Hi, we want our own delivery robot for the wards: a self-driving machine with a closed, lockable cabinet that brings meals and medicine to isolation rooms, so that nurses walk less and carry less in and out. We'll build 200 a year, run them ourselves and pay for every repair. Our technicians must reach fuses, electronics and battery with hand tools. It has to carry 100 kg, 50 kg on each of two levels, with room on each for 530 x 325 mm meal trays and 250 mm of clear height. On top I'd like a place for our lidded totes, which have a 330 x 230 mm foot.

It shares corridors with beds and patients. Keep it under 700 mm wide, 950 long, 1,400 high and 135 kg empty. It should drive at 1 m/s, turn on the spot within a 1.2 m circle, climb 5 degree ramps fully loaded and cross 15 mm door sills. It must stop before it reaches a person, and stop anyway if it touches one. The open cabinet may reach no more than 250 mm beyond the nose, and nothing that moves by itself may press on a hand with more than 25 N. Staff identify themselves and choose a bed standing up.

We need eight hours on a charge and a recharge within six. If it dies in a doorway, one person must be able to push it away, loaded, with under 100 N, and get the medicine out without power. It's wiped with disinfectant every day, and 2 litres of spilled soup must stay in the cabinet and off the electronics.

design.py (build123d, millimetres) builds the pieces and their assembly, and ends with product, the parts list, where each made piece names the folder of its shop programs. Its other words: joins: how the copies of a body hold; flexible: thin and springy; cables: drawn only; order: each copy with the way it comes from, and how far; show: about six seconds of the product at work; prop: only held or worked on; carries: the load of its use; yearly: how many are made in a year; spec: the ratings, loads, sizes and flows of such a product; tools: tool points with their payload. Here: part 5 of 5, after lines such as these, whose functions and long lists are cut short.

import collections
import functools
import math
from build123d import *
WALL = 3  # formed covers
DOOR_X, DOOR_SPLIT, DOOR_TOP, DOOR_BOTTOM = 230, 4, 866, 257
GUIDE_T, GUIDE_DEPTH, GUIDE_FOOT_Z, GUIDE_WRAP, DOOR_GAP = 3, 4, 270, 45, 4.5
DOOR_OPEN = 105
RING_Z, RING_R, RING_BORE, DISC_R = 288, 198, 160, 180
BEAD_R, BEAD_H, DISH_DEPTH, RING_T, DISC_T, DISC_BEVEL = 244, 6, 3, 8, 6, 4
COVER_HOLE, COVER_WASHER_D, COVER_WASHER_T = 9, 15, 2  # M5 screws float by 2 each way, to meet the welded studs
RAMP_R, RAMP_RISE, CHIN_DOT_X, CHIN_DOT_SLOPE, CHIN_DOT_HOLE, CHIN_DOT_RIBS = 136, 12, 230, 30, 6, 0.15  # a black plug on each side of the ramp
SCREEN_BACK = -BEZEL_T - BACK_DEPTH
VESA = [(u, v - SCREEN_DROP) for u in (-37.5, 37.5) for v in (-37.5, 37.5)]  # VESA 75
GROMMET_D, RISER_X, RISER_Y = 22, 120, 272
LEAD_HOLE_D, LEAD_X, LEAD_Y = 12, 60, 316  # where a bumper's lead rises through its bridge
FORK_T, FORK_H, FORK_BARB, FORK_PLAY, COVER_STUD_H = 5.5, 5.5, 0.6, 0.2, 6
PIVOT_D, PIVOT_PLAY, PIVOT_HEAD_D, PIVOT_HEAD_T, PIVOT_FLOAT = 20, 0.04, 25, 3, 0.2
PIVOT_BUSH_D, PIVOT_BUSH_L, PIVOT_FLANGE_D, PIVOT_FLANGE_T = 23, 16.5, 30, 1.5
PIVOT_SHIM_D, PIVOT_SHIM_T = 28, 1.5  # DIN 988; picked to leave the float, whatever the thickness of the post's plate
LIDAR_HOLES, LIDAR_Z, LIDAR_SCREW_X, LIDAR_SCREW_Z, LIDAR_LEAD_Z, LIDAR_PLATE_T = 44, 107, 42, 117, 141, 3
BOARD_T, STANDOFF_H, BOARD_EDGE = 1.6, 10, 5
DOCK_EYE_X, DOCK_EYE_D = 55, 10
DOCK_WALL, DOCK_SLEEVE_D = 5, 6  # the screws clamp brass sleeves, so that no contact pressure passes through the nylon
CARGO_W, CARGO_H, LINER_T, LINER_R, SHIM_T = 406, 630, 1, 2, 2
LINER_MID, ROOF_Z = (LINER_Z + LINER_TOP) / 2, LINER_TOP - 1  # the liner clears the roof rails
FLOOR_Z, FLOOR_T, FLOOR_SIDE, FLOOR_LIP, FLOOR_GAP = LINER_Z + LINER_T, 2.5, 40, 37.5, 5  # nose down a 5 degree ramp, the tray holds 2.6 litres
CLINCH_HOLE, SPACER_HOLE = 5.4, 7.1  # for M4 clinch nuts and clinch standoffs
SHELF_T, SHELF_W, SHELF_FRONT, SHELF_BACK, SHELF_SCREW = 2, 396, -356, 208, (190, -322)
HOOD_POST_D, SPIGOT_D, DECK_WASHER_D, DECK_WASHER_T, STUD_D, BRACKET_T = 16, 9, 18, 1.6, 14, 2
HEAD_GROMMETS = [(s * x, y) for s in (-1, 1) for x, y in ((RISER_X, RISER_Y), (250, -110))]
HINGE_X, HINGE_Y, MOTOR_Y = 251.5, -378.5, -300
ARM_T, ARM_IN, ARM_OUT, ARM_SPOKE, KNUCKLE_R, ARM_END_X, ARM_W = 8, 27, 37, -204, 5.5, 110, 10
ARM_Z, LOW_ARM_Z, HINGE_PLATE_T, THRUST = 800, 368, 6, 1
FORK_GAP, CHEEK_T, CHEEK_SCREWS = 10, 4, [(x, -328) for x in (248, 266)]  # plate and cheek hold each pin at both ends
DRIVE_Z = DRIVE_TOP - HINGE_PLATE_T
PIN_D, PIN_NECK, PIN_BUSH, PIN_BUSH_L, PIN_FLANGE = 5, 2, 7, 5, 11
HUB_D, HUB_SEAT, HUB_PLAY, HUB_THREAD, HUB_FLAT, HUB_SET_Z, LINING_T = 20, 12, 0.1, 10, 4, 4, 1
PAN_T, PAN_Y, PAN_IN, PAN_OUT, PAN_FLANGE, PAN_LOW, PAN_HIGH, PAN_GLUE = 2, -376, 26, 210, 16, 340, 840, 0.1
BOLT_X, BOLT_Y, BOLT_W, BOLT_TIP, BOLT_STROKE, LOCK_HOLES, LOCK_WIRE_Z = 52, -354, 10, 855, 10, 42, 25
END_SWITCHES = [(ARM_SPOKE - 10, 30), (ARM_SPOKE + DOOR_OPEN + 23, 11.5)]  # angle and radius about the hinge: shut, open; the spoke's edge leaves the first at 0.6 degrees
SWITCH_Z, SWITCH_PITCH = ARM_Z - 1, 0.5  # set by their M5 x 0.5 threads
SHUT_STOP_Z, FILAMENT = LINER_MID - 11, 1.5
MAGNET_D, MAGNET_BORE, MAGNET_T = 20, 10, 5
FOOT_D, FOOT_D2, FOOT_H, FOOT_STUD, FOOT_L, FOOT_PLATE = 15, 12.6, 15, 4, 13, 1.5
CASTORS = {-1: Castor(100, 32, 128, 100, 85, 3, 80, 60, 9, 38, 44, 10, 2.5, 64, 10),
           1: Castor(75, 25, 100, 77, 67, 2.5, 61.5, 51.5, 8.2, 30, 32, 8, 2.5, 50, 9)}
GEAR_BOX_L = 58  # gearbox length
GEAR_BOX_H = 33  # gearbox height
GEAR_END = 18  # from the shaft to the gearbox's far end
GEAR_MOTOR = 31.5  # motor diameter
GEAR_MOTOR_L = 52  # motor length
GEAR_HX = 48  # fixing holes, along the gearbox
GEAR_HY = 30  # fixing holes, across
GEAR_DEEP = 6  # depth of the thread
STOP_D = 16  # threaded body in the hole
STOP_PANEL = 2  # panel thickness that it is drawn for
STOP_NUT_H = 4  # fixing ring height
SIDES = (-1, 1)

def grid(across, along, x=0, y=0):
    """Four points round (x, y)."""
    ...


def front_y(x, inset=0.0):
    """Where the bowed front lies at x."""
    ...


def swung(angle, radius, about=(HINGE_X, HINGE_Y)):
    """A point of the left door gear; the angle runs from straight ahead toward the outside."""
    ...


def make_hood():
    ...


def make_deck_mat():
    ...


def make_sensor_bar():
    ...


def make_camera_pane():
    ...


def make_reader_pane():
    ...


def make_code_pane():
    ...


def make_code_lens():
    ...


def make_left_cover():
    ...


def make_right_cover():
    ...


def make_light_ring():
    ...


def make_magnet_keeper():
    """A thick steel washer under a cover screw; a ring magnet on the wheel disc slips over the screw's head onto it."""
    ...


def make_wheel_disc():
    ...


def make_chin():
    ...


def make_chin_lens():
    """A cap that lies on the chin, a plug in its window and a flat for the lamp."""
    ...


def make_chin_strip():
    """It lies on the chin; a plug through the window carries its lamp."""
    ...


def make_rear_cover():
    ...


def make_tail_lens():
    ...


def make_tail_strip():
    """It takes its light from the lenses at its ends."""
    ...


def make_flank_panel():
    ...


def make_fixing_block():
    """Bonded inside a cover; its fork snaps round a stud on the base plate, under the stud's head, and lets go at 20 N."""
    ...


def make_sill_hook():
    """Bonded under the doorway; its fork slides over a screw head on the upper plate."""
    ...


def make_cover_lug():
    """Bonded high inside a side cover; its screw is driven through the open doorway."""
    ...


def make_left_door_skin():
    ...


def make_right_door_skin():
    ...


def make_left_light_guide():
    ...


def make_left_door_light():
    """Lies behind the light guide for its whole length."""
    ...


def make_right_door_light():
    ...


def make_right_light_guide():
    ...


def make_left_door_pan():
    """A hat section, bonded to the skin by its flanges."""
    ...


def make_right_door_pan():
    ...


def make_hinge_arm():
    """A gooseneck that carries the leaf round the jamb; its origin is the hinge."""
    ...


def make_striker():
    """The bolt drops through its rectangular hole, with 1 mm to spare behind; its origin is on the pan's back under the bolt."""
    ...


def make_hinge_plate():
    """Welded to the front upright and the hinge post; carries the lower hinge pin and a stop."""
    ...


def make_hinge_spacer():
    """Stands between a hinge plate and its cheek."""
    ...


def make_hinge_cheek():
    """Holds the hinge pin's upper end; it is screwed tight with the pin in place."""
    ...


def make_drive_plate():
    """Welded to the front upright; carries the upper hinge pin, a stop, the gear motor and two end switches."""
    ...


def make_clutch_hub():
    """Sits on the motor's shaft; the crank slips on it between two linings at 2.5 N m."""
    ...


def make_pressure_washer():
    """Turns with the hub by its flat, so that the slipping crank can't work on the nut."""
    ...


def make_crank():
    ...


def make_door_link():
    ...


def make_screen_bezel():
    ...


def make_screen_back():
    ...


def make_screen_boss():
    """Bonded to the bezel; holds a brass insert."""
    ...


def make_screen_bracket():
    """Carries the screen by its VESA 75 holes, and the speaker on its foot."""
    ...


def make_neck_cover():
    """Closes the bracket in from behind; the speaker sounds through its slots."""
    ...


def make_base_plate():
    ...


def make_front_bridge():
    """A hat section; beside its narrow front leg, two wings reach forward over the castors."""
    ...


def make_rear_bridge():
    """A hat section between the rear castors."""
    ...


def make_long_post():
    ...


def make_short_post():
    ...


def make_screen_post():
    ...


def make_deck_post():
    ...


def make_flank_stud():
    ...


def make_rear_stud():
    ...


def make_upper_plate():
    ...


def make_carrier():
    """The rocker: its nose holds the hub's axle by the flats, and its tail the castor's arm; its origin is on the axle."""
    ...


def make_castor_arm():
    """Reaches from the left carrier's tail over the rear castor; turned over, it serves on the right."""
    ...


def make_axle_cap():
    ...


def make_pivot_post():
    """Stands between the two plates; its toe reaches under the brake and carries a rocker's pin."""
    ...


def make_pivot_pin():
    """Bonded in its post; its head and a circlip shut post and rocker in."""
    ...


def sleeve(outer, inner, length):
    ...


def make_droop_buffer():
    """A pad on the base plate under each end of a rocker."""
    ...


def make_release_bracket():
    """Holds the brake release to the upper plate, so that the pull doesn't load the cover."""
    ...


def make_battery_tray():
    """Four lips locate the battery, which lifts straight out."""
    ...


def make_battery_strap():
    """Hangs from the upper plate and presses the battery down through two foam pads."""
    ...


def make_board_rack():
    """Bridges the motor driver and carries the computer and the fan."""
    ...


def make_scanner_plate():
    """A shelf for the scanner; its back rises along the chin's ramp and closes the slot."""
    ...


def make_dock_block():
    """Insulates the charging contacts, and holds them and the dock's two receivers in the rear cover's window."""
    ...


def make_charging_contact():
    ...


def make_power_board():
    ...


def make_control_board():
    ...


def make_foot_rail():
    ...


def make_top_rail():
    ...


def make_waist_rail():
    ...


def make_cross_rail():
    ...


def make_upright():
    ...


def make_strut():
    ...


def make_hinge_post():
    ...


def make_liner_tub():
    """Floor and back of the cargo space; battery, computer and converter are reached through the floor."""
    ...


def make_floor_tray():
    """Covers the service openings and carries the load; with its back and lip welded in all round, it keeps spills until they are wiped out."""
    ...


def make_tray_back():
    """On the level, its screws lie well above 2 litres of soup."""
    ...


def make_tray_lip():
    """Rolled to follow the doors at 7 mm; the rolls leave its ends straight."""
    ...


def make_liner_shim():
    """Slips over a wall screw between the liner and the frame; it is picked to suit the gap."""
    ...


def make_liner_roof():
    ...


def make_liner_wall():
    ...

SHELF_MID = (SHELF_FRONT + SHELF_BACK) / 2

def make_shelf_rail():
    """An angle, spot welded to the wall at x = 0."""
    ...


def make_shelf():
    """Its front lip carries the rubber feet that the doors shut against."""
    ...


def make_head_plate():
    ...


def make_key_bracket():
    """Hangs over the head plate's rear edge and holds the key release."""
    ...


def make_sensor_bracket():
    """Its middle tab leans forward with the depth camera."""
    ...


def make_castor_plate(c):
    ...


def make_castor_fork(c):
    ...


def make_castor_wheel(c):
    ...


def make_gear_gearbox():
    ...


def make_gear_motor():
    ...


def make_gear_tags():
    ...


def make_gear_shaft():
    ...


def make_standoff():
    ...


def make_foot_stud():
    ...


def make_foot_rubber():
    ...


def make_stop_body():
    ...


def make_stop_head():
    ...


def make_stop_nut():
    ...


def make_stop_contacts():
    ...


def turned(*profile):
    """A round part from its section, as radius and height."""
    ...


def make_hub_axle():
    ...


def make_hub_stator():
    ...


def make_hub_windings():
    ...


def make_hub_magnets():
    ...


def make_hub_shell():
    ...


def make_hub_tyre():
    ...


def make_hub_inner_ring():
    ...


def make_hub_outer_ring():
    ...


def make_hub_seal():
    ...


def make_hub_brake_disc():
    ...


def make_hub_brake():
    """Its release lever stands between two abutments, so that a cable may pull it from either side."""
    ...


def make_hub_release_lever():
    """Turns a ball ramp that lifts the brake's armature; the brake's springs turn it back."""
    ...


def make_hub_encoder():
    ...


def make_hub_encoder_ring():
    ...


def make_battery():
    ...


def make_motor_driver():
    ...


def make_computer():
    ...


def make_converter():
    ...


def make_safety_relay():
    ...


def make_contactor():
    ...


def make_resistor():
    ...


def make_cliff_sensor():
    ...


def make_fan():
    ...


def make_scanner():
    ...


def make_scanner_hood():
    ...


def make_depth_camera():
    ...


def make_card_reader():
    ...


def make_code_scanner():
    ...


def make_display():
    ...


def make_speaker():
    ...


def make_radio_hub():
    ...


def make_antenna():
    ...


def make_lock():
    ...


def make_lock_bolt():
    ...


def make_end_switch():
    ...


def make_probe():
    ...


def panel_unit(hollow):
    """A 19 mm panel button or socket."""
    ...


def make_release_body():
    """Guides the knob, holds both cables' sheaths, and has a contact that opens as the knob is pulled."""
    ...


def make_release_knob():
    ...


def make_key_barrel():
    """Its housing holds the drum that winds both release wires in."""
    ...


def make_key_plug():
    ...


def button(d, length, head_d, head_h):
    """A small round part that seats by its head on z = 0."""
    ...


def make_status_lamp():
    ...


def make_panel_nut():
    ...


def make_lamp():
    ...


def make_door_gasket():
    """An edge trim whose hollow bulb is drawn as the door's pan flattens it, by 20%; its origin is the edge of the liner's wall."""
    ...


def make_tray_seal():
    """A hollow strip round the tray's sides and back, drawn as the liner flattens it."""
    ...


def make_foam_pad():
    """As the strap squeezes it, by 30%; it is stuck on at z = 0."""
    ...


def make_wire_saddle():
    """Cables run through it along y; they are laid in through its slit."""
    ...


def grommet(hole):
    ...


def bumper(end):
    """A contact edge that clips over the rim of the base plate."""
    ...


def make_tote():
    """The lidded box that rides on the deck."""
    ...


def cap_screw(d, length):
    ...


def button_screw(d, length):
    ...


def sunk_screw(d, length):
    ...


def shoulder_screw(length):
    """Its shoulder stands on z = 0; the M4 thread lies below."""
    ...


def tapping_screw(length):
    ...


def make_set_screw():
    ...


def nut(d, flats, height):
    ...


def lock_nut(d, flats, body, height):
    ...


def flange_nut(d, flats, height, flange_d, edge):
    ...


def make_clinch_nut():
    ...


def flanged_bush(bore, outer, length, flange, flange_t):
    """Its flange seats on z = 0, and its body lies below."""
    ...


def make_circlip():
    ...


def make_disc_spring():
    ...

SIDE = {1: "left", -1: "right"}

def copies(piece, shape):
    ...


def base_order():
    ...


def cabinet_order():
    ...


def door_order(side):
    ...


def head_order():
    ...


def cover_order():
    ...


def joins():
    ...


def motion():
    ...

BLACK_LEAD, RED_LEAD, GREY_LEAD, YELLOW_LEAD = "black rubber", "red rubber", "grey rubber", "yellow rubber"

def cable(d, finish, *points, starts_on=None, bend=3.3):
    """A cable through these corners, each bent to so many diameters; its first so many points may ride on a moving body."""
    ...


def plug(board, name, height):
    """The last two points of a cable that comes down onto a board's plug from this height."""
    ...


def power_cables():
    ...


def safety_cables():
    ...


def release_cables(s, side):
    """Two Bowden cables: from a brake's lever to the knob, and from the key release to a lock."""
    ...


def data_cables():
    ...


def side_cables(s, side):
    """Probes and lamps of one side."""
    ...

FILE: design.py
def door_cables(s, side):
    """Motor, end switches, lock and lamp of one door; they rise through the head plate's side bush."""
    flip = lambda *points: [(s * x, y, z) for x, y, z in points]
    n, (x, y), tag_z = (1 + (s > 0)), HEAD_GROMMETS[-1], DRIVE_Z - GEAR_BOX_H / 2
    tag_y = MOTOR_Y + GEAR_BOX_L + GEAR_MOTOR_L - GEAR_END + 6
    rise = lambda dx, dy, low, high: flip((x + dx, y + dy, low), (x + dx, y + dy, high), (x - 40, 60 + 2 * dy, high))
    runs = []
    for j, finish in zip(SIDES, (BLACK_LEAD, RED_LEAD)):
        tag = (HINGE_X + j * GEAR_MOTOR * 0.33, tag_y)
        runs.append(cable(2, finish, *flip((*tag, tag_z - 1.4), (*tag, tag_z - 20)), *rise(2 * j, -5, tag_z - 20, 944 + j), *plug("head", f"motor {n}", 944 + j)))
    for k, place in enumerate(END_SWITCHES):
        at, low = swung(*place), DRIVE_Z - 44 - 5 * k
        runs.append(cable(2.5, GREY_LEAD, *flip((*at, SWITCH_Z - 26), (*at, low)), *rise(6 * k - 3, 0, low, 966 + 4 * k), *plug("head", f"in {2 * n - 1 + k}", 966 + 4 * k)))
    for z, name in ((956, f"out {n}"), (950, "in 5")):
        runs.append(cable(3, BLACK_LEAD, *flip((BOLT_X, BOLT_Y + 12, z), (BOLT_X, -300, z), (76, -230, z), (76, 60, z)), *plug("head", name, z)))
    lamp, z = [(165, front_y(165) + GUIDE_DEPTH + FILAMENT + depth, DOOR_TOP + FILAMENT / 2) for depth in (0, 14)], ARM_Z + 30
    arm = [(*swung(angle, radius), z) for angle, radius in ((-98, 33), (-130, 34), (-165, 34), (ARM_SPOKE, 32), (0, 0))]  # it follows the arm, and twists on the hinge's axis
    runs.append(cable(2, BLACK_LEAD, *flip(*lamp, (185, PAN_Y + 6, DOOR_TOP - 14), *arm, (HINGE_X, HINGE_Y, DOOR_TOP + 8)), *rise(0, 5, DOOR_TOP + 8, 938), *plug("head", f"out {n + 2}", 938),
                      starts_on=(f"{side} door", 8)))
    return runs


# Supply rails; a cable that ends on a plug carries both poles, except the drives' red and black leads:
#   48 V, 30 A   battery > power board (30 A fuse) > contactor > motor driver > two hub motors (15 A peak each; phases, encoder and brake in one cable)
#                a 100 ohm resistor across the contactor charges the driver before it closes; the driver's chopper feeds the braking resistor
#   54.6 V, 5 A  dock contacts and charge socket > power board (diodes, 7.5 A fuse) > battery
#   48 V, 7.5 A  power board (10 A fuse) > converter
#   24 V, 8 A    converter > base board and safety controller (laser scanner through it)
#                its first output: contactor coil, and both brakes and the torque-off input through the driver; its second: the head board, with the door motors and locks
#   12 V, 8 A    converter > computer and radio hub (display through it)
#   5 V, 1.5 A   radio hub's USB > depth camera, card reader, code scanner and speaker
# The latching power button closes the battery's switch input, and the pack's protection board turns the 48 V on.
# Safety controller: the two stop buttons, in series (two channels), drop both outputs. A bumper, the scanner's field or the pulled brake release drops the first.
#   The driver is set to 1 m/s at most; the computer slows the robot to 0.1 m/s when someone is in the scanner's outer field of 2.5 m.
#   The inner field grows with the speed that the driver reports, to 1.2 m at 1 m/s; backward the robot only creeps, at 0.1 m/s, and stops within the edge's travel.
#   After a reset from the screen, a pressed bumper bars only its own direction, so that the robot creeps clear.
# Base board: outputs 1 to 5 chin lamps, tail lamps, wheel rings, fan, reset; inputs 1 and 2 cliff sensors, 3 the charge socket, 4 safety controller;
#   its RS-485 plugs run the ten probes and the dock's two receivers.
#   The hand charger's plug bridges the socket's pins 3 and 4; that returns the 24 V of input 3's plug to its signal pin, and bars driving.
# Head board: motors 1 and 2 doors; outputs 1 and 2 locks, 3 and 4 door lights, 5 status lamp; inputs 1 to 4 end switches, 5 both bolts' contacts in series.
#   The doors count as locked only when both shut switches are on and both bolts are down.
#   The door motors run only while the button on the screen is held, and stop if the bus falls silent.
# CAN joins the computer, the motor driver, the battery and both boards. The driver stops by itself if the bus falls silent.
# Locks and brakes hold without power; the key and the knob on the back release them by hand.
def cables():
    return [*power_cables(), *safety_cables(), *data_cables(), *[run for s, side in SIDE.items() for run in side_cables(s, side) + door_cables(s, side) + release_cables(s, side)]]


# ======== Parts list

WHITE, GREY, BLACK, CHARCOAL, SMOKE = "#e9eae4 plastic", "#7b7f7b plastic", "#16171a plastic", "#34363a plastic", "#07080b plastic"
AMBER, BLUE = "#ffb866 plastic", "#2f55ff plastic"
S235, S355, STAINLESS = "mild steel S235", "structural steel S355", "stainless steel 304"
AL_5052, AL_6061, AL_6063 = "aluminium 5052-H32", "aluminium 6061-T6", "aluminium 6063-T6"
HUB = "hub servo motor 200 mm, 48 V 250 W, 15 N m, with 24 V spring brake and its hand release, 4096-count encoder and two 6004 bearings"
CASTOR_NAME = "swivel castor, top plate 77 x 67, 75 x 25 polyurethane, 75 kg"
FRONT_CASTOR_NAME = "swivel castor, top plate 100 x 85, 100 x 32 polyurethane, 150 kg"
GEAR_NAME = "worm gear motor 24 V 10 rpm, 3.5 N m, 58 x 40, shaft 8 mm"
STOP_NAME = "emergency stop button 16 mm, 40 mm head, twist release, 2 NC"
LOCK_NAME = "solenoid bolt lock 24 V 8 W, stroke 10, locked by its spring, with bolt contact and pull-wire release"
RELEASE_NAME = "twist-lock pull control for two Bowden cables, 19 mm, stroke 16, with contact"
KEY_NAME = "key-operated release lock for two Bowden cables, 19 mm, quarter turn, stroke 12"
FOOT_NAME = "rubber foot with stud 15 x 15, M4 x 13, 9 kg"
SCANNER_NAME = "safety laser scanner, 270 degrees, 10 m, switched protective fields to 4 m, two safe outputs, 24 V 4 W"
PROBE_NAME = "ultrasonic sensor 14 mm, 24 V, RS-485"
PITCH = {3: 0.5, 4: 0.7, 5: 0.8, 6: 1, 8: 1.25, 10: 1.5}


def made(name, material, finish, **more):
    return {name: {"folder": name.lower().replace(" ", "_"), "material": material, "finish": finish, **more}}


def unit(name, material, finish, grams, threads=None):
    return {"bought": name, "material": material, "finish": finish, "grams": grams, **({"threads": threads} if threads else {})}


def tapped(d, points, z, depth, pitch=None):
    return [{"male": False, "d": d, "pitch": pitch or PITCH[d], "from": [x, y, z], "to": [x, y, z + depth]} for x, y in points]


def stud(d, start, end, pitch=None):
    return [{"male": True, "d": d, "pitch": pitch or PITCH[d], "from": [0, 0, start], "to": [0, 0, end]}]


if __name__ == "__main__":
    lamp, probe, resistor = make_lamp(), make_probe(), make_resistor()
    assembly = Compound(children=[
        *copies("Base plate", make_base_plate()),  # Base plate
        *copies("Front bridge", make_front_bridge()),  # Front bridge
        *copies("Rear bridge", make_rear_bridge()),  # Rear bridge
        *copies("Long post", make_long_post()),  # Long post
        *copies("Short post", make_short_post()),  # Short post
        *copies("Upper plate", make_upper_plate()),  # Upper plate
        *copies("Carrier", make_carrier()),  # Carrier
        *copies("Axle cap", make_axle_cap()),  # Axle cap
        *copies("Castor arm", make_castor_arm()),  # Castor arm
        *copies("Pivot post", make_pivot_post()),  # Pivot post
        *copies("Pivot pin", make_pivot_pin()),  # Pivot pin
        *copies("Droop buffer", make_droop_buffer()),  # Droop buffer
        *copies("Release bracket", make_release_bracket()),  # Release bracket
        *copies("Battery tray", make_battery_tray()),  # Battery tray
        *copies("Battery strap", make_battery_strap()),  # Battery strap
        *copies("Board rack", make_board_rack()),  # Board rack
        *copies("Scanner plate", make_scanner_plate()),  # Scanner plate
        *copies("Dock block", make_dock_block()),  # Dock block
        *copies("Charging contact", make_charging_contact()),  # Charging contact
        *copies("Power board", make_power_board()),  # Power board
        *copies("Control board", make_control_board()),  # Control board
        *copies("Foot rail", make_foot_rail()),  # Foot rail
        *copies("Top rail", make_top_rail()),  # Top rail
        *copies("Waist rail", make_waist_rail()),  # Waist rail
        *copies("Cross rail", make_cross_rail()),  # Cross rail
        *copies("Upright", make_upright()),  # Upright
        *copies("Strut", make_strut()),  # Strut
        *copies("Hinge post", make_hinge_post()),  # Hinge post
        *copies("Flank stud", make_flank_stud()),  # Flank stud
        *copies("Rear stud", make_rear_stud()),  # Rear stud
        *copies("Hinge plate", make_hinge_plate()),  # Hinge plate
        *copies("Drive plate", make_drive_plate()),  # Drive plate
        *copies("Liner tub", make_liner_tub()),  # Liner tub
        *copies("Liner roof", make_liner_roof()),  # Liner roof
        *copies("Liner wall", make_liner_wall()),  # Liner wall
        *copies("Liner shim", make_liner_shim()),  # Liner shim
        *copies("Floor tray", make_floor_tray()),  # Floor tray
        *copies("Tray back", make_tray_back()),  # Tray back
        *copies("Tray lip", make_tray_lip()),  # Tray lip
        *copies("Shelf rail", make_shelf_rail()),  # Shelf rail
        *copies("Shelf", make_shelf()),  # Shelf
        *copies("Left door skin", make_left_door_skin()),  # Left door skin
        *copies("Right door skin", make_right_door_skin()),  # Right door skin
        *copies("Left light guide", make_left_light_guide()),  # Left light guide
        *copies("Right light guide", make_right_light_guide()),  # Right light guide
        *copies("Left door pan", make_left_door_pan()),  # Left door pan
        *copies("Right door pan", make_right_door_pan()),  # Right door pan
        *copies("Hinge arm", make_hinge_arm()),  # Hinge arm
        *copies("Hinge spacer", make_hinge_spacer()),  # Hinge spacer
        *copies("Hinge cheek", make_hinge_cheek()),  # Hinge cheek
        *copies("Striker", make_striker()),  # Striker
        *copies("Clutch hub", make_clutch_hub()),  # Clutch hub
        *copies("Pressure washer", make_pressure_washer()),  # Pressure washer
        *copies("Crank", make_crank()),  # Crank
        *copies("Door link", make_door_link()),  # Door link
        *copies("Head plate", make_head_plate()),  # Head plate
        *copies("Screen post", make_screen_post()),  # Screen post
        *copies("Deck post", make_deck_post()),  # Deck post
        *copies("Sensor bracket", make_sensor_bracket()),  # Sensor bracket
        *copies("Key bracket", make_key_bracket()),  # Key bracket
        *copies("Screen bezel", make_screen_bezel()),  # Screen bezel
        *copies("Screen back", make_screen_back()),  # Screen back
        *copies("Screen boss", make_screen_boss()),  # Screen boss
        *copies("Screen bracket", make_screen_bracket()),  # Screen bracket
        *copies("Neck cover", make_neck_cover()),  # Neck cover
        *copies("Hood", make_hood()),  # Hood
        *copies("Deck mat", make_deck_mat()),  # Deck mat
        *copies("Sensor bar", make_sensor_bar()),  # Sensor bar
        *copies("Camera pane", make_camera_pane()),  # Camera pane
        *copies("Reader pane", make_reader_pane()),  # Reader pane
        *copies("Code pane", make_code_pane()),  # Code pane
        *copies("Code lens", make_code_lens()),  # Code lens
        *copies("Left cover", make_left_cover()),  # Left cover
        *copies("Right cover", make_right_cover()),  # Right cover
        *copies("Chin", make_chin()),  # Chin
        *copies("Rear cover", make_rear_cover()),  # Rear cover
        *copies("Flank panel", make_flank_panel()),  # Flank panel
        *copies("Light ring", make_light_ring()),  # Light ring
        *copies("Wheel disc", make_wheel_disc()),  # Wheel disc
        *copies("Magnet keeper", make_magnet_keeper()),  # Magnet keeper
        *copies("Chin lens", make_chin_lens()),  # Chin lens
        *copies("Chin strip", make_chin_strip()),  # Chin strip
        *copies("Tail lens", make_tail_lens()),  # Tail lens
        *copies("Tail strip", make_tail_strip()),  # Tail strip
        *copies("Fixing block", make_fixing_block()),  # Fixing block
        *copies("Sill hook", make_sill_hook()),  # Sill hook
        *copies("Cover lug", make_cover_lug()),  # Cover lug
        *copies("Hub axle", make_hub_axle()),  # Hub axle
        *copies("Hub stator", make_hub_stator()),  # Hub stator
        *copies("Hub windings", make_hub_windings()),  # Hub windings
        *copies("Hub brake", make_hub_brake()),  # Hub brake
        *copies("Hub release lever", make_hub_release_lever()),  # Hub release lever
        *copies("Hub encoder", make_hub_encoder()),  # Hub encoder
        *copies("Hub inner ring", make_hub_inner_ring()),  # Hub inner ring
        *copies("Hub outer ring", make_hub_outer_ring()),  # Hub outer ring
        *copies("Hub shell", make_hub_shell()),  # Hub shell
        *copies("Hub magnets", make_hub_magnets()),  # Hub magnets
        *copies("Hub tyre", make_hub_tyre()),  # Hub tyre
        *copies("Hub seal", make_hub_seal()),  # Hub seal
        *copies("Hub brake disc", make_hub_brake_disc()),  # Hub brake disc
        *copies("Hub encoder ring", make_hub_encoder_ring()),  # Hub encoder ring
        *copies("Castor plate", make_castor_plate(CASTORS[1])),  # Castor plate
        *copies("Castor fork", make_castor_fork(CASTORS[1])),  # Castor fork
        *copies("Castor wheel", make_castor_wheel(CASTORS[1])),  # Castor wheel
        *copies("Front castor plate", make_castor_plate(CASTORS[-1])),  # Front castor plate
        *copies("Front castor fork", make_castor_fork(CASTORS[-1])),  # Front castor fork
        *copies("Front castor wheel", make_castor_wheel(CASTORS[-1])),  # Front castor wheel
        *copies("Pivot bush", flanged_bush(PIVOT_D, PIVOT_BUSH_D, PIVOT_BUSH_L, PIVOT_FLANGE_D, PIVOT_FLANGE_T)),  # Pivot bush
        *copies("Pivot shim", sleeve(PIVOT_SHIM_D, PIVOT_D, PIVOT_SHIM_T)),  # Pivot shim
        *copies("Circlip", make_circlip()),  # Circlip
        *copies("Battery", make_battery()),  # Battery
        *copies("Motor driver", make_motor_driver()),  # Motor driver
        *copies("Computer", make_computer()),  # Computer
        *copies("Converter", make_converter()),  # Converter
        *copies("Contactor", make_contactor()),  # Contactor
        *copies("Safety relay", make_safety_relay()),  # Safety relay
        *copies("Precharge resistor", resistor),  # Precharge resistor
        *copies("Braking resistor", resistor),  # Braking resistor
        *copies("Fan", make_fan()),  # Fan
        *copies("Scanner", make_scanner()),  # Scanner
        *copies("Scanner hood", make_scanner_hood()),  # Scanner hood
        *copies("Front bumper", bumper(-1)),  # Front bumper
        *copies("Rear bumper", bumper(1)),  # Rear bumper
        *copies("Door gearbox", make_gear_gearbox()),  # Door gearbox
        *copies("Door motor", make_gear_motor()),  # Door motor
        *copies("Door motor tags", make_gear_tags()),  # Door motor tags
        *copies("Door motor shaft", make_gear_shaft()),  # Door motor shaft
        *copies("Clutch lining", sleeve(HUB_D, HUB_SEAT, LINING_T)),  # Clutch lining
        *copies("Clutch spring", make_disc_spring()),  # Clutch spring
        *copies("Pin bush", flanged_bush(PIN_D, PIN_BUSH, PIN_BUSH_L, PIN_FLANGE, THRUST)),  # Pin bush
        *copies("Hinge bush", flanged_bush(PIN_D, PIN_BUSH, ARM_T, PIN_FLANGE, THRUST)),  # Hinge bush
        *copies("Hinge pin", shoulder_screw(HINGE_PLATE_T + FORK_GAP + CHEEK_T)),  # Hinge pin
        *copies("Link pin", shoulder_screw(6)),  # Link pin
        *copies("Cover stud", shoulder_screw(COVER_STUD_H)),  # Cover stud
        *copies("End switch", make_end_switch()),  # End switch
        *copies("Door stop", make_foot_rubber()),  # Door stop
        *copies("Door stop stud", make_foot_stud()),  # Door stop stud
        *copies("Door lock", make_lock()),  # Door lock
        *copies("Door bolt", make_lock_bolt()),  # Door bolt
        *copies("Depth camera", make_depth_camera()),  # Depth camera
        *copies("Card reader", make_card_reader()),  # Card reader
        *copies("Code scanner", make_code_scanner()),  # Code scanner
        *copies("Display", make_display()),  # Display
        *copies("Speaker", make_speaker()),  # Speaker
        *copies("Radio hub", make_radio_hub()),  # Radio hub
        *copies("Antenna", make_antenna()),  # Antenna
        *copies("Probe", probe),  # Probe
        *copies("Rear probe", probe),  # Rear probe
        *copies("Cliff sensor", make_cliff_sensor()),  # Cliff sensor
        *copies("Dock receiver", button(DOCK_EYE_D, 14, 13, 1.5)),  # Dock receiver
        *copies("Stop button body", make_stop_body()),  # Stop button body
        *copies("Stop button head", make_stop_head()),  # Stop button head
        *copies("Stop button nut", make_stop_nut()),  # Stop button nut
        *copies("Stop button contacts", make_stop_contacts()),  # Stop button contacts
        *copies("Power button", panel_unit(0.5)),  # Power button
        *copies("Charge socket", panel_unit(9)),  # Charge socket
        *copies("Panel nut", make_panel_nut()),  # Panel nut
        *copies("Release body", make_release_body()),  # Release body
        *copies("Release knob", make_release_knob()),  # Release knob
        *copies("Key barrel", make_key_barrel()),  # Key barrel
        *copies("Key plug", make_key_plug()),  # Key plug
        *copies("Ring LED strip", sleeve(2 * RING_BORE, 2 * RING_BORE - 5, RING_T - 1)),  # Ring LED strip
        *copies("Left door light", make_left_door_light()),  # Left door light
        *copies("Right door light", make_right_door_light()),  # Right door light
        *copies("Blue lamp", lamp),  # Blue lamp
        *copies("White lamp", lamp),  # White lamp
        *copies("Status lamp", make_status_lamp()),  # Status lamp
        *copies("Grommet", grommet(GROMMET_D)),  # Grommet
        *copies("Small grommet", grommet(LEAD_HOLE_D)),  # Small grommet
        *copies("Chin plug", button(CHIN_DOT_HOLE + CHIN_DOT_RIBS, 6, 9, 1)),  # Chin plug
        *copies("Wire saddle", make_wire_saddle()),  # Wire saddle
        *copies("Foam pad", make_foam_pad()),  # Foam pad
        *copies("Door gasket", make_door_gasket()),  # Door gasket
        *copies("Tray seal", make_tray_seal()),  # Tray seal
        *copies("Ring magnet", sleeve(MAGNET_D, MAGNET_BORE, MAGNET_T)),  # Ring magnet
        *copies("Standoff", make_standoff()),  # Standoff
        *copies("Tote", make_tote()),  # Tote
        *copies("Insert M3", turned((1.5, 0), (2, 0), (2, -6), (1.5, -6))),  # Insert M3
        *copies("Set screw M4x6", make_set_screw()),  # Set screw M4x6
        *copies("Nut M4", nut(4, 7, 3.2)),  # Nut M4
        *copies("Clinch nut M4", make_clinch_nut()),  # Clinch nut M4
        *copies("Clinch standoff M4x6", sleeve(SPACER_HOLE, 4, FLOOR_GAP + LINER_T)),  # Clinch standoff M4x6
        *copies("Lock nut M4", lock_nut(4, 7, 3.2, 5)),  # Lock nut M4
        *copies("Flange nut M6", flange_nut(6, 10, 6, 14.2, 1.1)),  # Flange nut M6
        *copies("Lock nut M8", lock_nut(8, 13, 6.8, 9.2)),  # Lock nut M8
        *copies("Lock nut M10", lock_nut(10, 16, 8.4, 11.4)),  # Lock nut M10
        *copies("Large washer M5", sleeve(COVER_WASHER_D, 5.3, COVER_WASHER_T)),  # Large washer M5
        *copies("Spacer ring M4", sleeve(8, 4.3, PIN_NECK)),  # Spacer ring M4
        *copies("Spacer sleeve M4", sleeve(DOCK_SLEEVE_D, 4.3, DOCK_WALL)),  # Spacer sleeve M4
        *copies("Large washer M6", sleeve(DECK_WASHER_D, 6.4, DECK_WASHER_T)),  # Large washer M6
        *copies("Thin nut M4", nut(4, 7, 2)),  # Thin nut M4
        *copies("Thin nut M5", nut(5, 8, 2.5)),  # Thin nut M5
        *copies("Button screw M3x6", button_screw(3, 6)),  # Button screw M3x6
        *copies("Button screw M3x8", button_screw(3, 8)),  # Button screw M3x8
        *copies("Button screw M4x6", button_screw(4, 6)),  # Button screw M4x6
        *copies("Button screw M4x8", button_screw(4, 8)),  # Button screw M4x8
        *copies("Button screw M4x10", button_screw(4, 10)),  # Button screw M4x10
        *copies("Button screw M4x12", button_screw(4, 12)),  # Button screw M4x12
        *copies("Button screw M4x20", button_screw(4, 20)),  # Button screw M4x20
        *copies("Button screw M5x8", button_screw(5, 8)),  # Button screw M5x8
        *copies("Button screw M5x12", button_screw(5, 12)),  # Button screw M5x12
        *copies("Button screw M5x16", button_screw(5, 16)),  # Button screw M5x16
        *copies("Button screw M6x12", button_screw(6, 12)),  # Button screw M6x12
        *copies("Button screw M6x16", button_screw(6, 16)),  # Button screw M6x16
        *copies("Button screw M8x20", button_screw(8, 20)),  # Button screw M8x20
        *copies("Button screw M8x25", button_screw(8, 25)),  # Button screw M8x25
        *copies("Cap screw M3x20", cap_screw(3, 20)),  # Cap screw M3x20
        *copies("Cap screw M5x6", cap_screw(5, 6)),  # Cap screw M5x6
        *copies("Cap screw M5x20", cap_screw(5, 20)),  # Cap screw M5x20
        *copies("Cap screw M6x12", cap_screw(6, 12)),  # Cap screw M6x12
        *copies("Cap screw M6x16", cap_screw(6, 16)),  # Cap screw M6x16
        *copies("Cap screw M6x18", cap_screw(6, 18)),  # Cap screw M6x18
        *copies("Cap screw M8x30", cap_screw(8, 30)),  # Cap screw M8x30
        *copies("Sunk screw M3x8", sunk_screw(3, 8)),  # Sunk screw M3x8
        *copies("Sunk screw M4x16", sunk_screw(4, 16)),  # Sunk screw M4x16
        *copies("Tapping screw 4.2x13", tapping_screw(13)),  # Tapping screw 4.2x13
    ])

product = {
    "name": "Hospital delivery robot",
    "yearly": 200,
    "pieces": {
        **made("Base plate", S235, "black paint"),
        **made("Front bridge", S235, "black paint"),
        **made("Rear bridge", S235, "black paint"),
        **made("Long post", AL_6061, "aluminium"),
        **made("Short post", AL_6061, "aluminium"),
        **made("Upper plate", AL_6061, "aluminium"),
        **made("Carrier", AL_6061, "aluminium"),
        **made("Axle cap", AL_6061, "aluminium"),
        **made("Castor arm", S235, "black paint"),
        **made("Pivot post", S235, "zinc steel"),
        **made("Pivot pin", STAINLESS, "stainless steel"),
        **made("Droop buffer", "rubber NBR", "black rubber"),
        **made("Release bracket", "galvanised steel DX51D", "zinc steel"),
        **made("Battery tray", "galvanised steel DX51D", "zinc steel"),
        **made("Battery strap", "galvanised steel DX51D", "zinc steel"),
        **made("Board rack", AL_5052, "aluminium"),
        **made("Scanner plate", S235, "black paint"),
        **made("Dock block", "PA12", "black plastic"),
        **made("Charging contact", "copper", "nickel"),
        **made("Power board", "FR4", "green"),
        **made("Control board", "FR4", "green"),
        **made("Foot rail", AL_6063, "aluminium"),
        **made("Top rail", AL_6063, "aluminium"),
        **made("Waist rail", AL_6063, "aluminium"),
        **made("Cross rail", AL_6063, "aluminium"),
        **made("Upright", AL_6063, "aluminium"),
        **made("Strut", AL_6063, "aluminium"),
        **made("Hinge post", AL_6063, "aluminium"),
        **made("Flank stud", AL_6061, "aluminium"),
        **made("Rear stud", AL_6061, "aluminium"),
        **made("Hinge plate", AL_6061, "aluminium"),
        **made("Drive plate", AL_6061, "aluminium"),
        **made("Liner tub", STAINLESS, "stainless steel"),
        **made("Liner roof", STAINLESS, "stainless steel"),
        **made("Liner wall", STAINLESS, "stainless steel"),
        **made("Liner shim", "ABS", WHITE),
        **made("Floor tray", STAINLESS, "stainless steel"),
        **made("Tray back", STAINLESS, "stainless steel"),
        **made("Tray lip", STAINLESS, "stainless steel"),
        **made("Shelf rail", STAINLESS, "stainless steel"),
        **made("Shelf", STAINLESS, "stainless steel"),
        **made("Left door skin", "ABS", WHITE),
        **made("Right door skin", "ABS", WHITE),
        **made("Left light guide", "acrylic", AMBER),
        **made("Right light guide", "acrylic", AMBER),
        **made("Left door pan", AL_5052, "aluminium"),
        **made("Right door pan", AL_5052, "aluminium"),
        **made("Hinge arm", S355, "zinc steel"),
        **made("Hinge spacer", S235, "zinc steel"),

        **made("Hinge cheek", S355, "zinc steel"),
        **made("Striker", STAINLESS, "stainless steel"),
        **made("Clutch hub", "free-cutting steel 11SMnPb30", "zinc steel"),
        **made("Pressure washer", STAINLESS, "stainless steel"),
        **made("Crank", STAINLESS, "stainless steel"),
        **made("Door link", STAINLESS, "stainless steel"),
        **made("Head plate", AL_5052, "aluminium"),
        **made("Screen post", AL_6061, "aluminium"),
        **made("Deck post", AL_6061, "aluminium"),
        **made("Sensor bracket", AL_5052, "aluminium"),
        **made("Key bracket", "galvanised steel DX51D", "zinc steel"),
        **made("Screen bezel", "ABS", CHARCOAL),
        **made("Screen back", "ABS", WHITE),
        **made("Screen boss", "ABS", BLACK),
        **made("Screen bracket", S355, "white paint"),
        **made("Neck cover", "ABS", WHITE),
        **made("Hood", "ABS", WHITE),
        **made("Deck mat", "rubber EPDM", "grey rubber"),
        **made("Sensor bar", "ABS", BLACK),
        **made("Camera pane", "acrylic", SMOKE),
        **made("Reader pane", "acrylic", SMOKE),
        **made("Code pane", "acrylic", "#d8cfcb plastic"),
        **made("Code lens", "acrylic", SMOKE),
        **made("Left cover", "ABS", WHITE),
        **made("Right cover", "ABS", WHITE),
        **made("Chin", "ABS", WHITE),
        **made("Rear cover", "ABS", GREY),
        **made("Flank panel", "ABS", GREY),
        **made("Light ring", "acrylic", BLUE),
        **made("Wheel disc", "ABS", "#171a2b plastic"),
        **made("Magnet keeper", S235, "zinc steel"),
        **made("Chin lens", "PETG", "#9db8ff plastic"),
        **made("Chin strip", "PETG", "#9db8ff plastic"),
        **made("Tail lens", "PETG", "#f4f4ff plastic"),
        **made("Tail strip", "PETG", "#f4f4ff plastic"),
        **made("Fixing block", "PA12", WHITE),
        **made("Sill hook", "PA12", WHITE),
        **made("Cover lug", "PA12", WHITE),
        "Hub axle": unit(HUB, "steel", "steel", 260),
        "Hub stator": unit(HUB, "steel", "steel", 1350),
        "Hub windings": unit(HUB, "copper", "copper", 260),
        "Hub brake": unit(HUB, "steel", "zinc steel", 1150),
        "Hub release lever": unit(HUB, "steel", "zinc steel", 45),
        "Hub encoder": unit(HUB, "FR4", "green", 20),
        "Hub inner ring": unit(HUB, "steel", "steel", 27),
        "Hub outer ring": unit(HUB, "steel", "steel", 42),
        "Hub shell": unit(HUB, "aluminium", "black paint", 950),
        "Hub magnets": unit(HUB, "steel", "nickel", 380),
        "Hub tyre": unit(HUB, "rubber", "black rubber", 680),
        "Hub seal": unit(HUB, "rubber NBR", "black rubber", 4),
        "Hub brake disc": unit(HUB, "steel", "dark grey", 110),
        "Hub encoder ring": unit(HUB, "steel", "dark grey", 40),
        "Castor plate": unit(CASTOR_NAME, "zinc steel", "zinc steel", 153),
        "Castor fork": unit(CASTOR_NAME, "zinc steel", "zinc steel", 194),
        "Castor wheel": unit(CASTOR_NAME, "rubber", "grey", 87),
        "Front castor plate": unit(FRONT_CASTOR_NAME, "zinc steel", "zinc steel", 295),
        "Front castor fork": unit(FRONT_CASTOR_NAME, "zinc steel", "zinc steel", 304),
        "Front castor wheel": unit(FRONT_CASTOR_NAME, "rubber", "grey", 198),
        "Pivot bush": unit("flanged composite bush 20 x 23 x 16.5, flange 30", "steel", "tin-plated steel", 15.82),
        "Pivot shim": unit("shim ring DIN 988 20 x 28 x 1.5, picked to suit in steps of 0.1", "steel", "steel", 3.55),
        "Circlip": {**unit("external circlip DIN 471 20 x 1.2", "spring steel", "blackened steel", 1.3), "flexible": True},
        "Battery": unit("lithium battery pack 48 V 20 Ah with protection board, CAN, switch input, thermistor, 30 A fuse and lifting strap", "ABS", "blue plastic", 9000),
        "Motor driver": unit("two-channel servo driver 48 V, 2 x 15 A, 30 A peak, CAN, with brake chopper, torque-off and direction limit inputs", "aluminium", "black paint", 620),
        "Computer": unit("fanless computer 12 V 35 W with CAN and inertial sensor", "aluminium", "dark grey paint", 1500),
        "Converter": unit("DC-DC converter 48 V to 24 V 8 A, 12 V 8 A and 5 V 3 A", "aluminium", "aluminium", 850),
        "Contactor": unit("DC contactor 48 V 50 A, 24 V coil", "PA6", "black plastic", 200),
        "Safety relay": unit("safety controller 24 V: inputs for a two-channel stop, two 8.2 kohm edges, a scanner, speed and reset; two relay outputs, 6 A", "PA6", "yellow plastic", 250),
        "Precharge resistor": unit("aluminium-clad resistor 100 ohm 50 W", "aluminium", "aluminium", 45),
        "Braking resistor": unit("aluminium-clad resistor 4.7 ohm 50 W, 1 kJ pulse", "aluminium", "aluminium", 45),
        "Fan": unit("fan 50 x 15, 24 V 2 W", "PA6", "black plastic", 28),
        "Scanner": unit(SCANNER_NAME, "aluminium", "black paint", 200, tapped(4, grid(LIDAR_HOLES, LIDAR_HOLES), 0, 8)),
        "Scanner hood": unit(SCANNER_NAME, "PC", "#7a1016 plastic", 50),
        "Front bumper": unit("pressure-sensitive safety edge, front, clip-on, 8.2 kohm, trips at 20 to 150 N", "rubber EPDM", "black rubber", 330),
        "Rear bumper": unit("pressure-sensitive safety edge, rear, clip-on, 8.2 kohm, trips at 20 to 150 N", "rubber EPDM", "black rubber", 280),
        "Door gearbox": unit(GEAR_NAME, "zinc alloy", "zinc alloy", 230, tapped(4, grid(GEAR_HX, GEAR_HY, GEAR_END - GEAR_BOX_L / 2), 0, -GEAR_DEEP)),
        "Door motor": unit(GEAR_NAME, "nickel steel", "nickel", 160),
        "Door motor tags": unit(GEAR_NAME, "brass", "brass", 0.22),
        "Door motor shaft": unit(GEAR_NAME, "steel", "steel", 18.7),
        "Clutch lining": unit("friction washer 20 x 12 x 1", "bakelite", "brown", 0.4),
        "Clutch spring": unit("disc spring DIN 2093 B, 20 x 10.2 x 0.8, 748 N", "spring steel", "phosphated, dark grey", 1.46),
        "Pin bush": unit("flanged plain bush 5 x 7 x 5, flange 11, plastic", "PA6", "dark grey plastic", 0.22),
        "Hinge bush": unit("flanged composite bush 5 x 7 x 8, flange 11", "steel", "tin-plated steel", 1.55),
        "Hinge pin": unit("shoulder screw 5 x 20, M4, 12.9", "steel", "blackened steel", 5.5, stud(4, -PIN_NECK, -8)),
        "Link pin": unit("shoulder screw 5 x 6, M4, 12.9", "steel", "blackened steel", 3.4, stud(4, -PIN_NECK, -8)),
        "Cover stud": unit("shoulder screw 5 x 6, M4, stainless", "stainless steel", "stainless steel", 3.4, stud(4, -PIN_NECK, -8)),
        "End switch": unit("inductive proximity switch M5 x 0.5, 24 V, 1.5 mm", "stainless steel", "stainless steel", 3.5, stud(5, 0, -20, SWITCH_PITCH)),
        "Door stop": unit(FOOT_NAME, "rubber", "black rubber", 2.43),
        "Door stop stud": unit(FOOT_NAME, "zinc steel", "zinc steel", 2.64, stud(FOOT_STUD, 0, FOOT_L)),
        "Door lock": unit(LOCK_NAME, "steel", "zinc steel", 130),
        "Door bolt": unit(LOCK_NAME, "stainless steel", "stainless steel", 55),
        "Depth camera": unit("depth camera, USB, 5 V 2.5 W", "ABS", "black plastic", 120, tapped(3, [(-30, 0), (30, 0)], 0, 7)),
        "Card reader": unit("RFID card reader, USB, 5 V 0.5 W", "ABS", "black plastic", 35, tapped(3, [(-13, 0), (13, 0)], 0, 7)),
        "Code scanner": unit("bar code scanner module, USB, 5 V 1 W", "ABS", "black plastic", 30, tapped(3, [(-13, 0), (13, 0)], 0, 7)),
        "Display": unit("12 inch touch display with microphone array, 12 V 10 W, VESA 75", "glass", "#c9cbd6 plastic", 1400, tapped(4, VESA, SCREEN_BACK + WALL, 8)),
        "Speaker": unit("boxed speaker with amplifier, USB, 5 V 3 W", "ABS", "black plastic", 160),
        "Radio hub": unit("USB hub with Wi-Fi and mobile data modem, 12 V 8 W", "aluminium", "dark grey paint", 260),
        "Antenna": unit("stub antenna, M4 stud", "ABS", "black plastic", 18, stud(4, 0, -6)),
        "Probe": unit(PROBE_NAME + ", white", "ABS", WHITE, 8),
        "Rear probe": unit(PROBE_NAME + ", grey", "ABS", GREY, 8),
        "Cliff sensor": unit("infrared cliff sensor, 24 V, switching output", "ABS", "black plastic", 12),
        "Dock receiver": unit("infrared dock receiver 10 mm, 24 V, RS-485", "ABS", "black plastic", 3),
        "Stop button body": unit(STOP_NAME, "PA6", "black plastic", 5, stud(STOP_D, -0.5, -9.5, 1)),
        "Stop button head": unit(STOP_NAME, "PA6", "red plastic", 6),
        "Stop button nut": unit(STOP_NAME, "PA6", "grey plastic", 1.5, tapped(STOP_D, [(0, 0)], -STOP_PANEL, -STOP_NUT_H, 1)),
        "Stop button contacts": unit(STOP_NAME, "PA6", "grey plastic", 5),
        "Power button": unit("latching push button for a 19.2 mm hole, sealed, 5 A", "aluminium", "black paint", 20, stud(19, 0, -14, 1)),
        "Charge socket": unit("four-pin panel socket 19 mm for the hand charger, 60 V 10 A", "zinc alloy", "grey paint", 24, stud(19, 0, -14, 1)),
        "Panel nut": unit("panel nut M19 x 1", "brass", "nickel", 3, tapped(19, [(0, 0)], 0, 3, 1)),
        "Release body": unit(RELEASE_NAME, "zinc alloy", "zinc alloy", 60, stud(19, 0, -14, 1)),
        "Release knob": unit(RELEASE_NAME, "aluminium", "black paint", 26),
        "Key barrel": unit(KEY_NAME, "zinc alloy", "black paint", 85, stud(19, 0, 15, 1)),
        "Key plug": unit(KEY_NAME, "zinc alloy", "black paint", 20),
        "Ring LED strip": unit("LED strip, blue, 24 V 5 W, 1 m", "PET", "white plastic", 22),
        "Left door light": unit("flexible LED filament, amber, 24 V 4 W, 1.4 m, left", "TPU", AMBER, 4),
        "Right door light": unit("flexible LED filament, amber, 24 V 4 W, 1.4 m, right", "TPU", AMBER, 4),
        "Blue lamp": unit("LED module, blue, 24 V 1 W", "ABS", "white plastic", 4),
        "White lamp": unit("LED module, white, 24 V 1 W", "ABS", "white plastic", 4),
        "Status lamp": unit("LED indicator 12 mm, 24 V 0.3 W", "PC", "#8f949c plastic", 2),
        "Grommet": unit("push-in cable bush for a 22 mm hole", "PA6", "black plastic", 1.5),
        "Small grommet": unit("push-in cable bush for a 12 mm hole", "PA6", "black plastic", 0.6),
        "Chin plug": unit("ribbed blanking plug for a 6 mm hole", "PA6", "black plastic", 0.25),
        "Wire saddle": unit("self-adhesive wire saddle 22 x 38", "PA6", "white plastic", 2.5),
        "Foam pad": unit("self-adhesive EPDM foam pad 40 x 40, firm, 10 thick when free", "foam", "black rubber", 3),
        "Door gasket": unit("silicone edge trim for 1 mm sheet, 400 long, with a hollow bulb of 10 when free, 40 Shore A", "silicone", "grey rubber", 46),
        "Tray seal": unit("hollow silicone strip 8 wide, 7 high when free, 40 Shore A, with two bonded corners, 1.6 m", "silicone", "grey rubber", 43),
        "Ring magnet": unit("ring magnet 20 x 10 x 5, magnetised along, neodymium", "neodymium magnet", "nickel", 8.84),
        "Standoff": unit("male-female hexagon standoff M3 x 10 + 6, 5.5 across flats, brass", "brass", "brass", 2.23, stud(3, -0.75, -6) + tapped(3, [(0, 0)], STANDOFF_H, -6)),
        "Tote": {**unit("lidded tote box 400 x 280 x 205", "PP", "#26262c plastic", 1100), "prop": True},
        "Insert M3": {"bought": "INSERT M3x6"},
        "Set screw M4x6": {"bought": "ISO4026 M4x6"},
        "Nut M4": {"bought": "ISO4032 M4"},
        "Clinch nut M4": {"bought": "CLINCH M4"},
        "Clinch standoff M4x6": unit("self-clinching standoff M4 x 6 for stainless sheet, hardened 400-series stainless steel", "stainless steel", "stainless steel", 1.3,
                                     tapped(4, [(0, 0)], 0, FLOOR_GAP + LINER_T)),
        "Lock nut M4": {"bought": "ISO10511 M4"},
        "Flange nut M6": unit("flange nut DIN 6923 M6, class 8, with thread-locking patch", "zinc steel", "zinc steel", 3.8, tapped(6, [(0, 0)], 0, 6)),
        "Lock nut M8": {"bought": "ISO7040 M8"},
        "Lock nut M10": {"bought": "ISO7040 M10"},
        "Large washer M5": unit("heavy washer DIN 7349 M5, 15 x 5.3 x 2", "stainless steel", "stainless steel", 2.4),
        "Spacer ring M4": unit("spacer ring 8 x 4.3 x 2", "stainless steel", "stainless steel", 0.56),
        "Spacer sleeve M4": unit("spacer sleeve 6 x 4.3 x 5, brass", "brass", "nickel", 0.58),
        "Large washer M6": unit("large washer ISO 7093 M6, 18 x 6.4 x 1.6", "stainless steel", "stainless steel", 2.8),
        "Thin nut M4": {"bought": "ISO4035 M4"},
        "Thin nut M5": {"bought": "ISO4035 M5x0.5"},
        "Button screw M3x6": {"bought": "ISO7380 M3x6"},
        "Button screw M3x8": {"bought": "ISO7380 M3x8"},
        "Button screw M4x6": {"bought": "ISO7380 M4x6"},
        "Button screw M4x8": {"bought": "ISO7380 M4x8"},
        "Button screw M4x10": {"bought": "ISO7380 M4x10"},
        "Button screw M4x12": {"bought": "ISO7380 M4x12"},
        "Button screw M4x20": {"bought": "ISO7380 M4x20"},
        "Button screw M5x8": {"bought": "ISO7380 M5x8"},
        "Button screw M5x12": {"bought": "ISO7380 M5x12"},
        "Button screw M5x16": {"bought": "ISO7380 M5x16"},
        "Button screw M6x12": {"bought": "ISO7380 M6x12"},
        "Button screw M6x16": {"bought": "ISO7380 M6x16"},
        "Button screw M8x20": {"bought": "ISO7380 M8x20"},
        "Button screw M8x25": {"bought": "ISO7380 M8x25"},
        "Cap screw M3x20": {"bought": "ISO4762 M3x20"},
        "Cap screw M5x6": {"bought": "ISO4762 M5x6"},
        "Cap screw M5x20": {"bought": "ISO4762 M5x20"},
        "Cap screw M6x12": {"bought": "ISO4762 M6x12"},
        "Cap screw M6x16": {"bought": "ISO4762 M6x16"},
        "Cap screw M6x18": {"bought": "ISO4762 M6x18"},
        "Cap screw M8x30": {"bought": "ISO4762 M8x30"},
        "Sunk screw M3x8": {"bought": "ISO10642 M3x8"},
        "Sunk screw M4x16": {"bought": "ISO10642 M4x16"},
        "Tapping screw 4.2x13": {"bought": "TAPPING 4.2x13"},
    },
    **motion(),
    "joins": joins(),
    "order": [*base_order(), *cabinet_order(), *door_order("left"), *door_order("right"), *head_order(), *cover_order()],
    "cables": cables(),
    "tools": [{"on": "Shelf-1", "at": [0, SHELF_MID, LINER_MID + SHELF_T], "payload_kg": 50}, {"on": "Floor tray-1", "at": [0, SHELF_MID, FLOOR_Z + FLOOR_T], "payload_kg": 50}],
    "carries": [{"on": ["Shelf-1"], "newtons": 500}, {"on": ["Floor tray-1"], "newtons": 500}],
    "show": [{"move": {"roll": 500}, "seconds": 2},
             {"move": {"left bolt": BOLT_STROKE, "right bolt": BOLT_STROKE}, "light": True, "seconds": 0.3},
             {"move": {"left crank": DOOR_OPEN, "right crank": DOOR_OPEN}, "seconds": 1.8},
             {"move": {"left crank": 0, "right crank": 0}, "seconds": 1.8},
             {"move": {"left bolt": 0, "right bolt": 0}, "seconds": 0.3},
             {"move": {"roll": 0}, "seconds": 2}],
    "spec": {"size": [592, 845, 1239], "grams": 120000, "volts": 48, "watts": 110, "run_hours": 8},
}
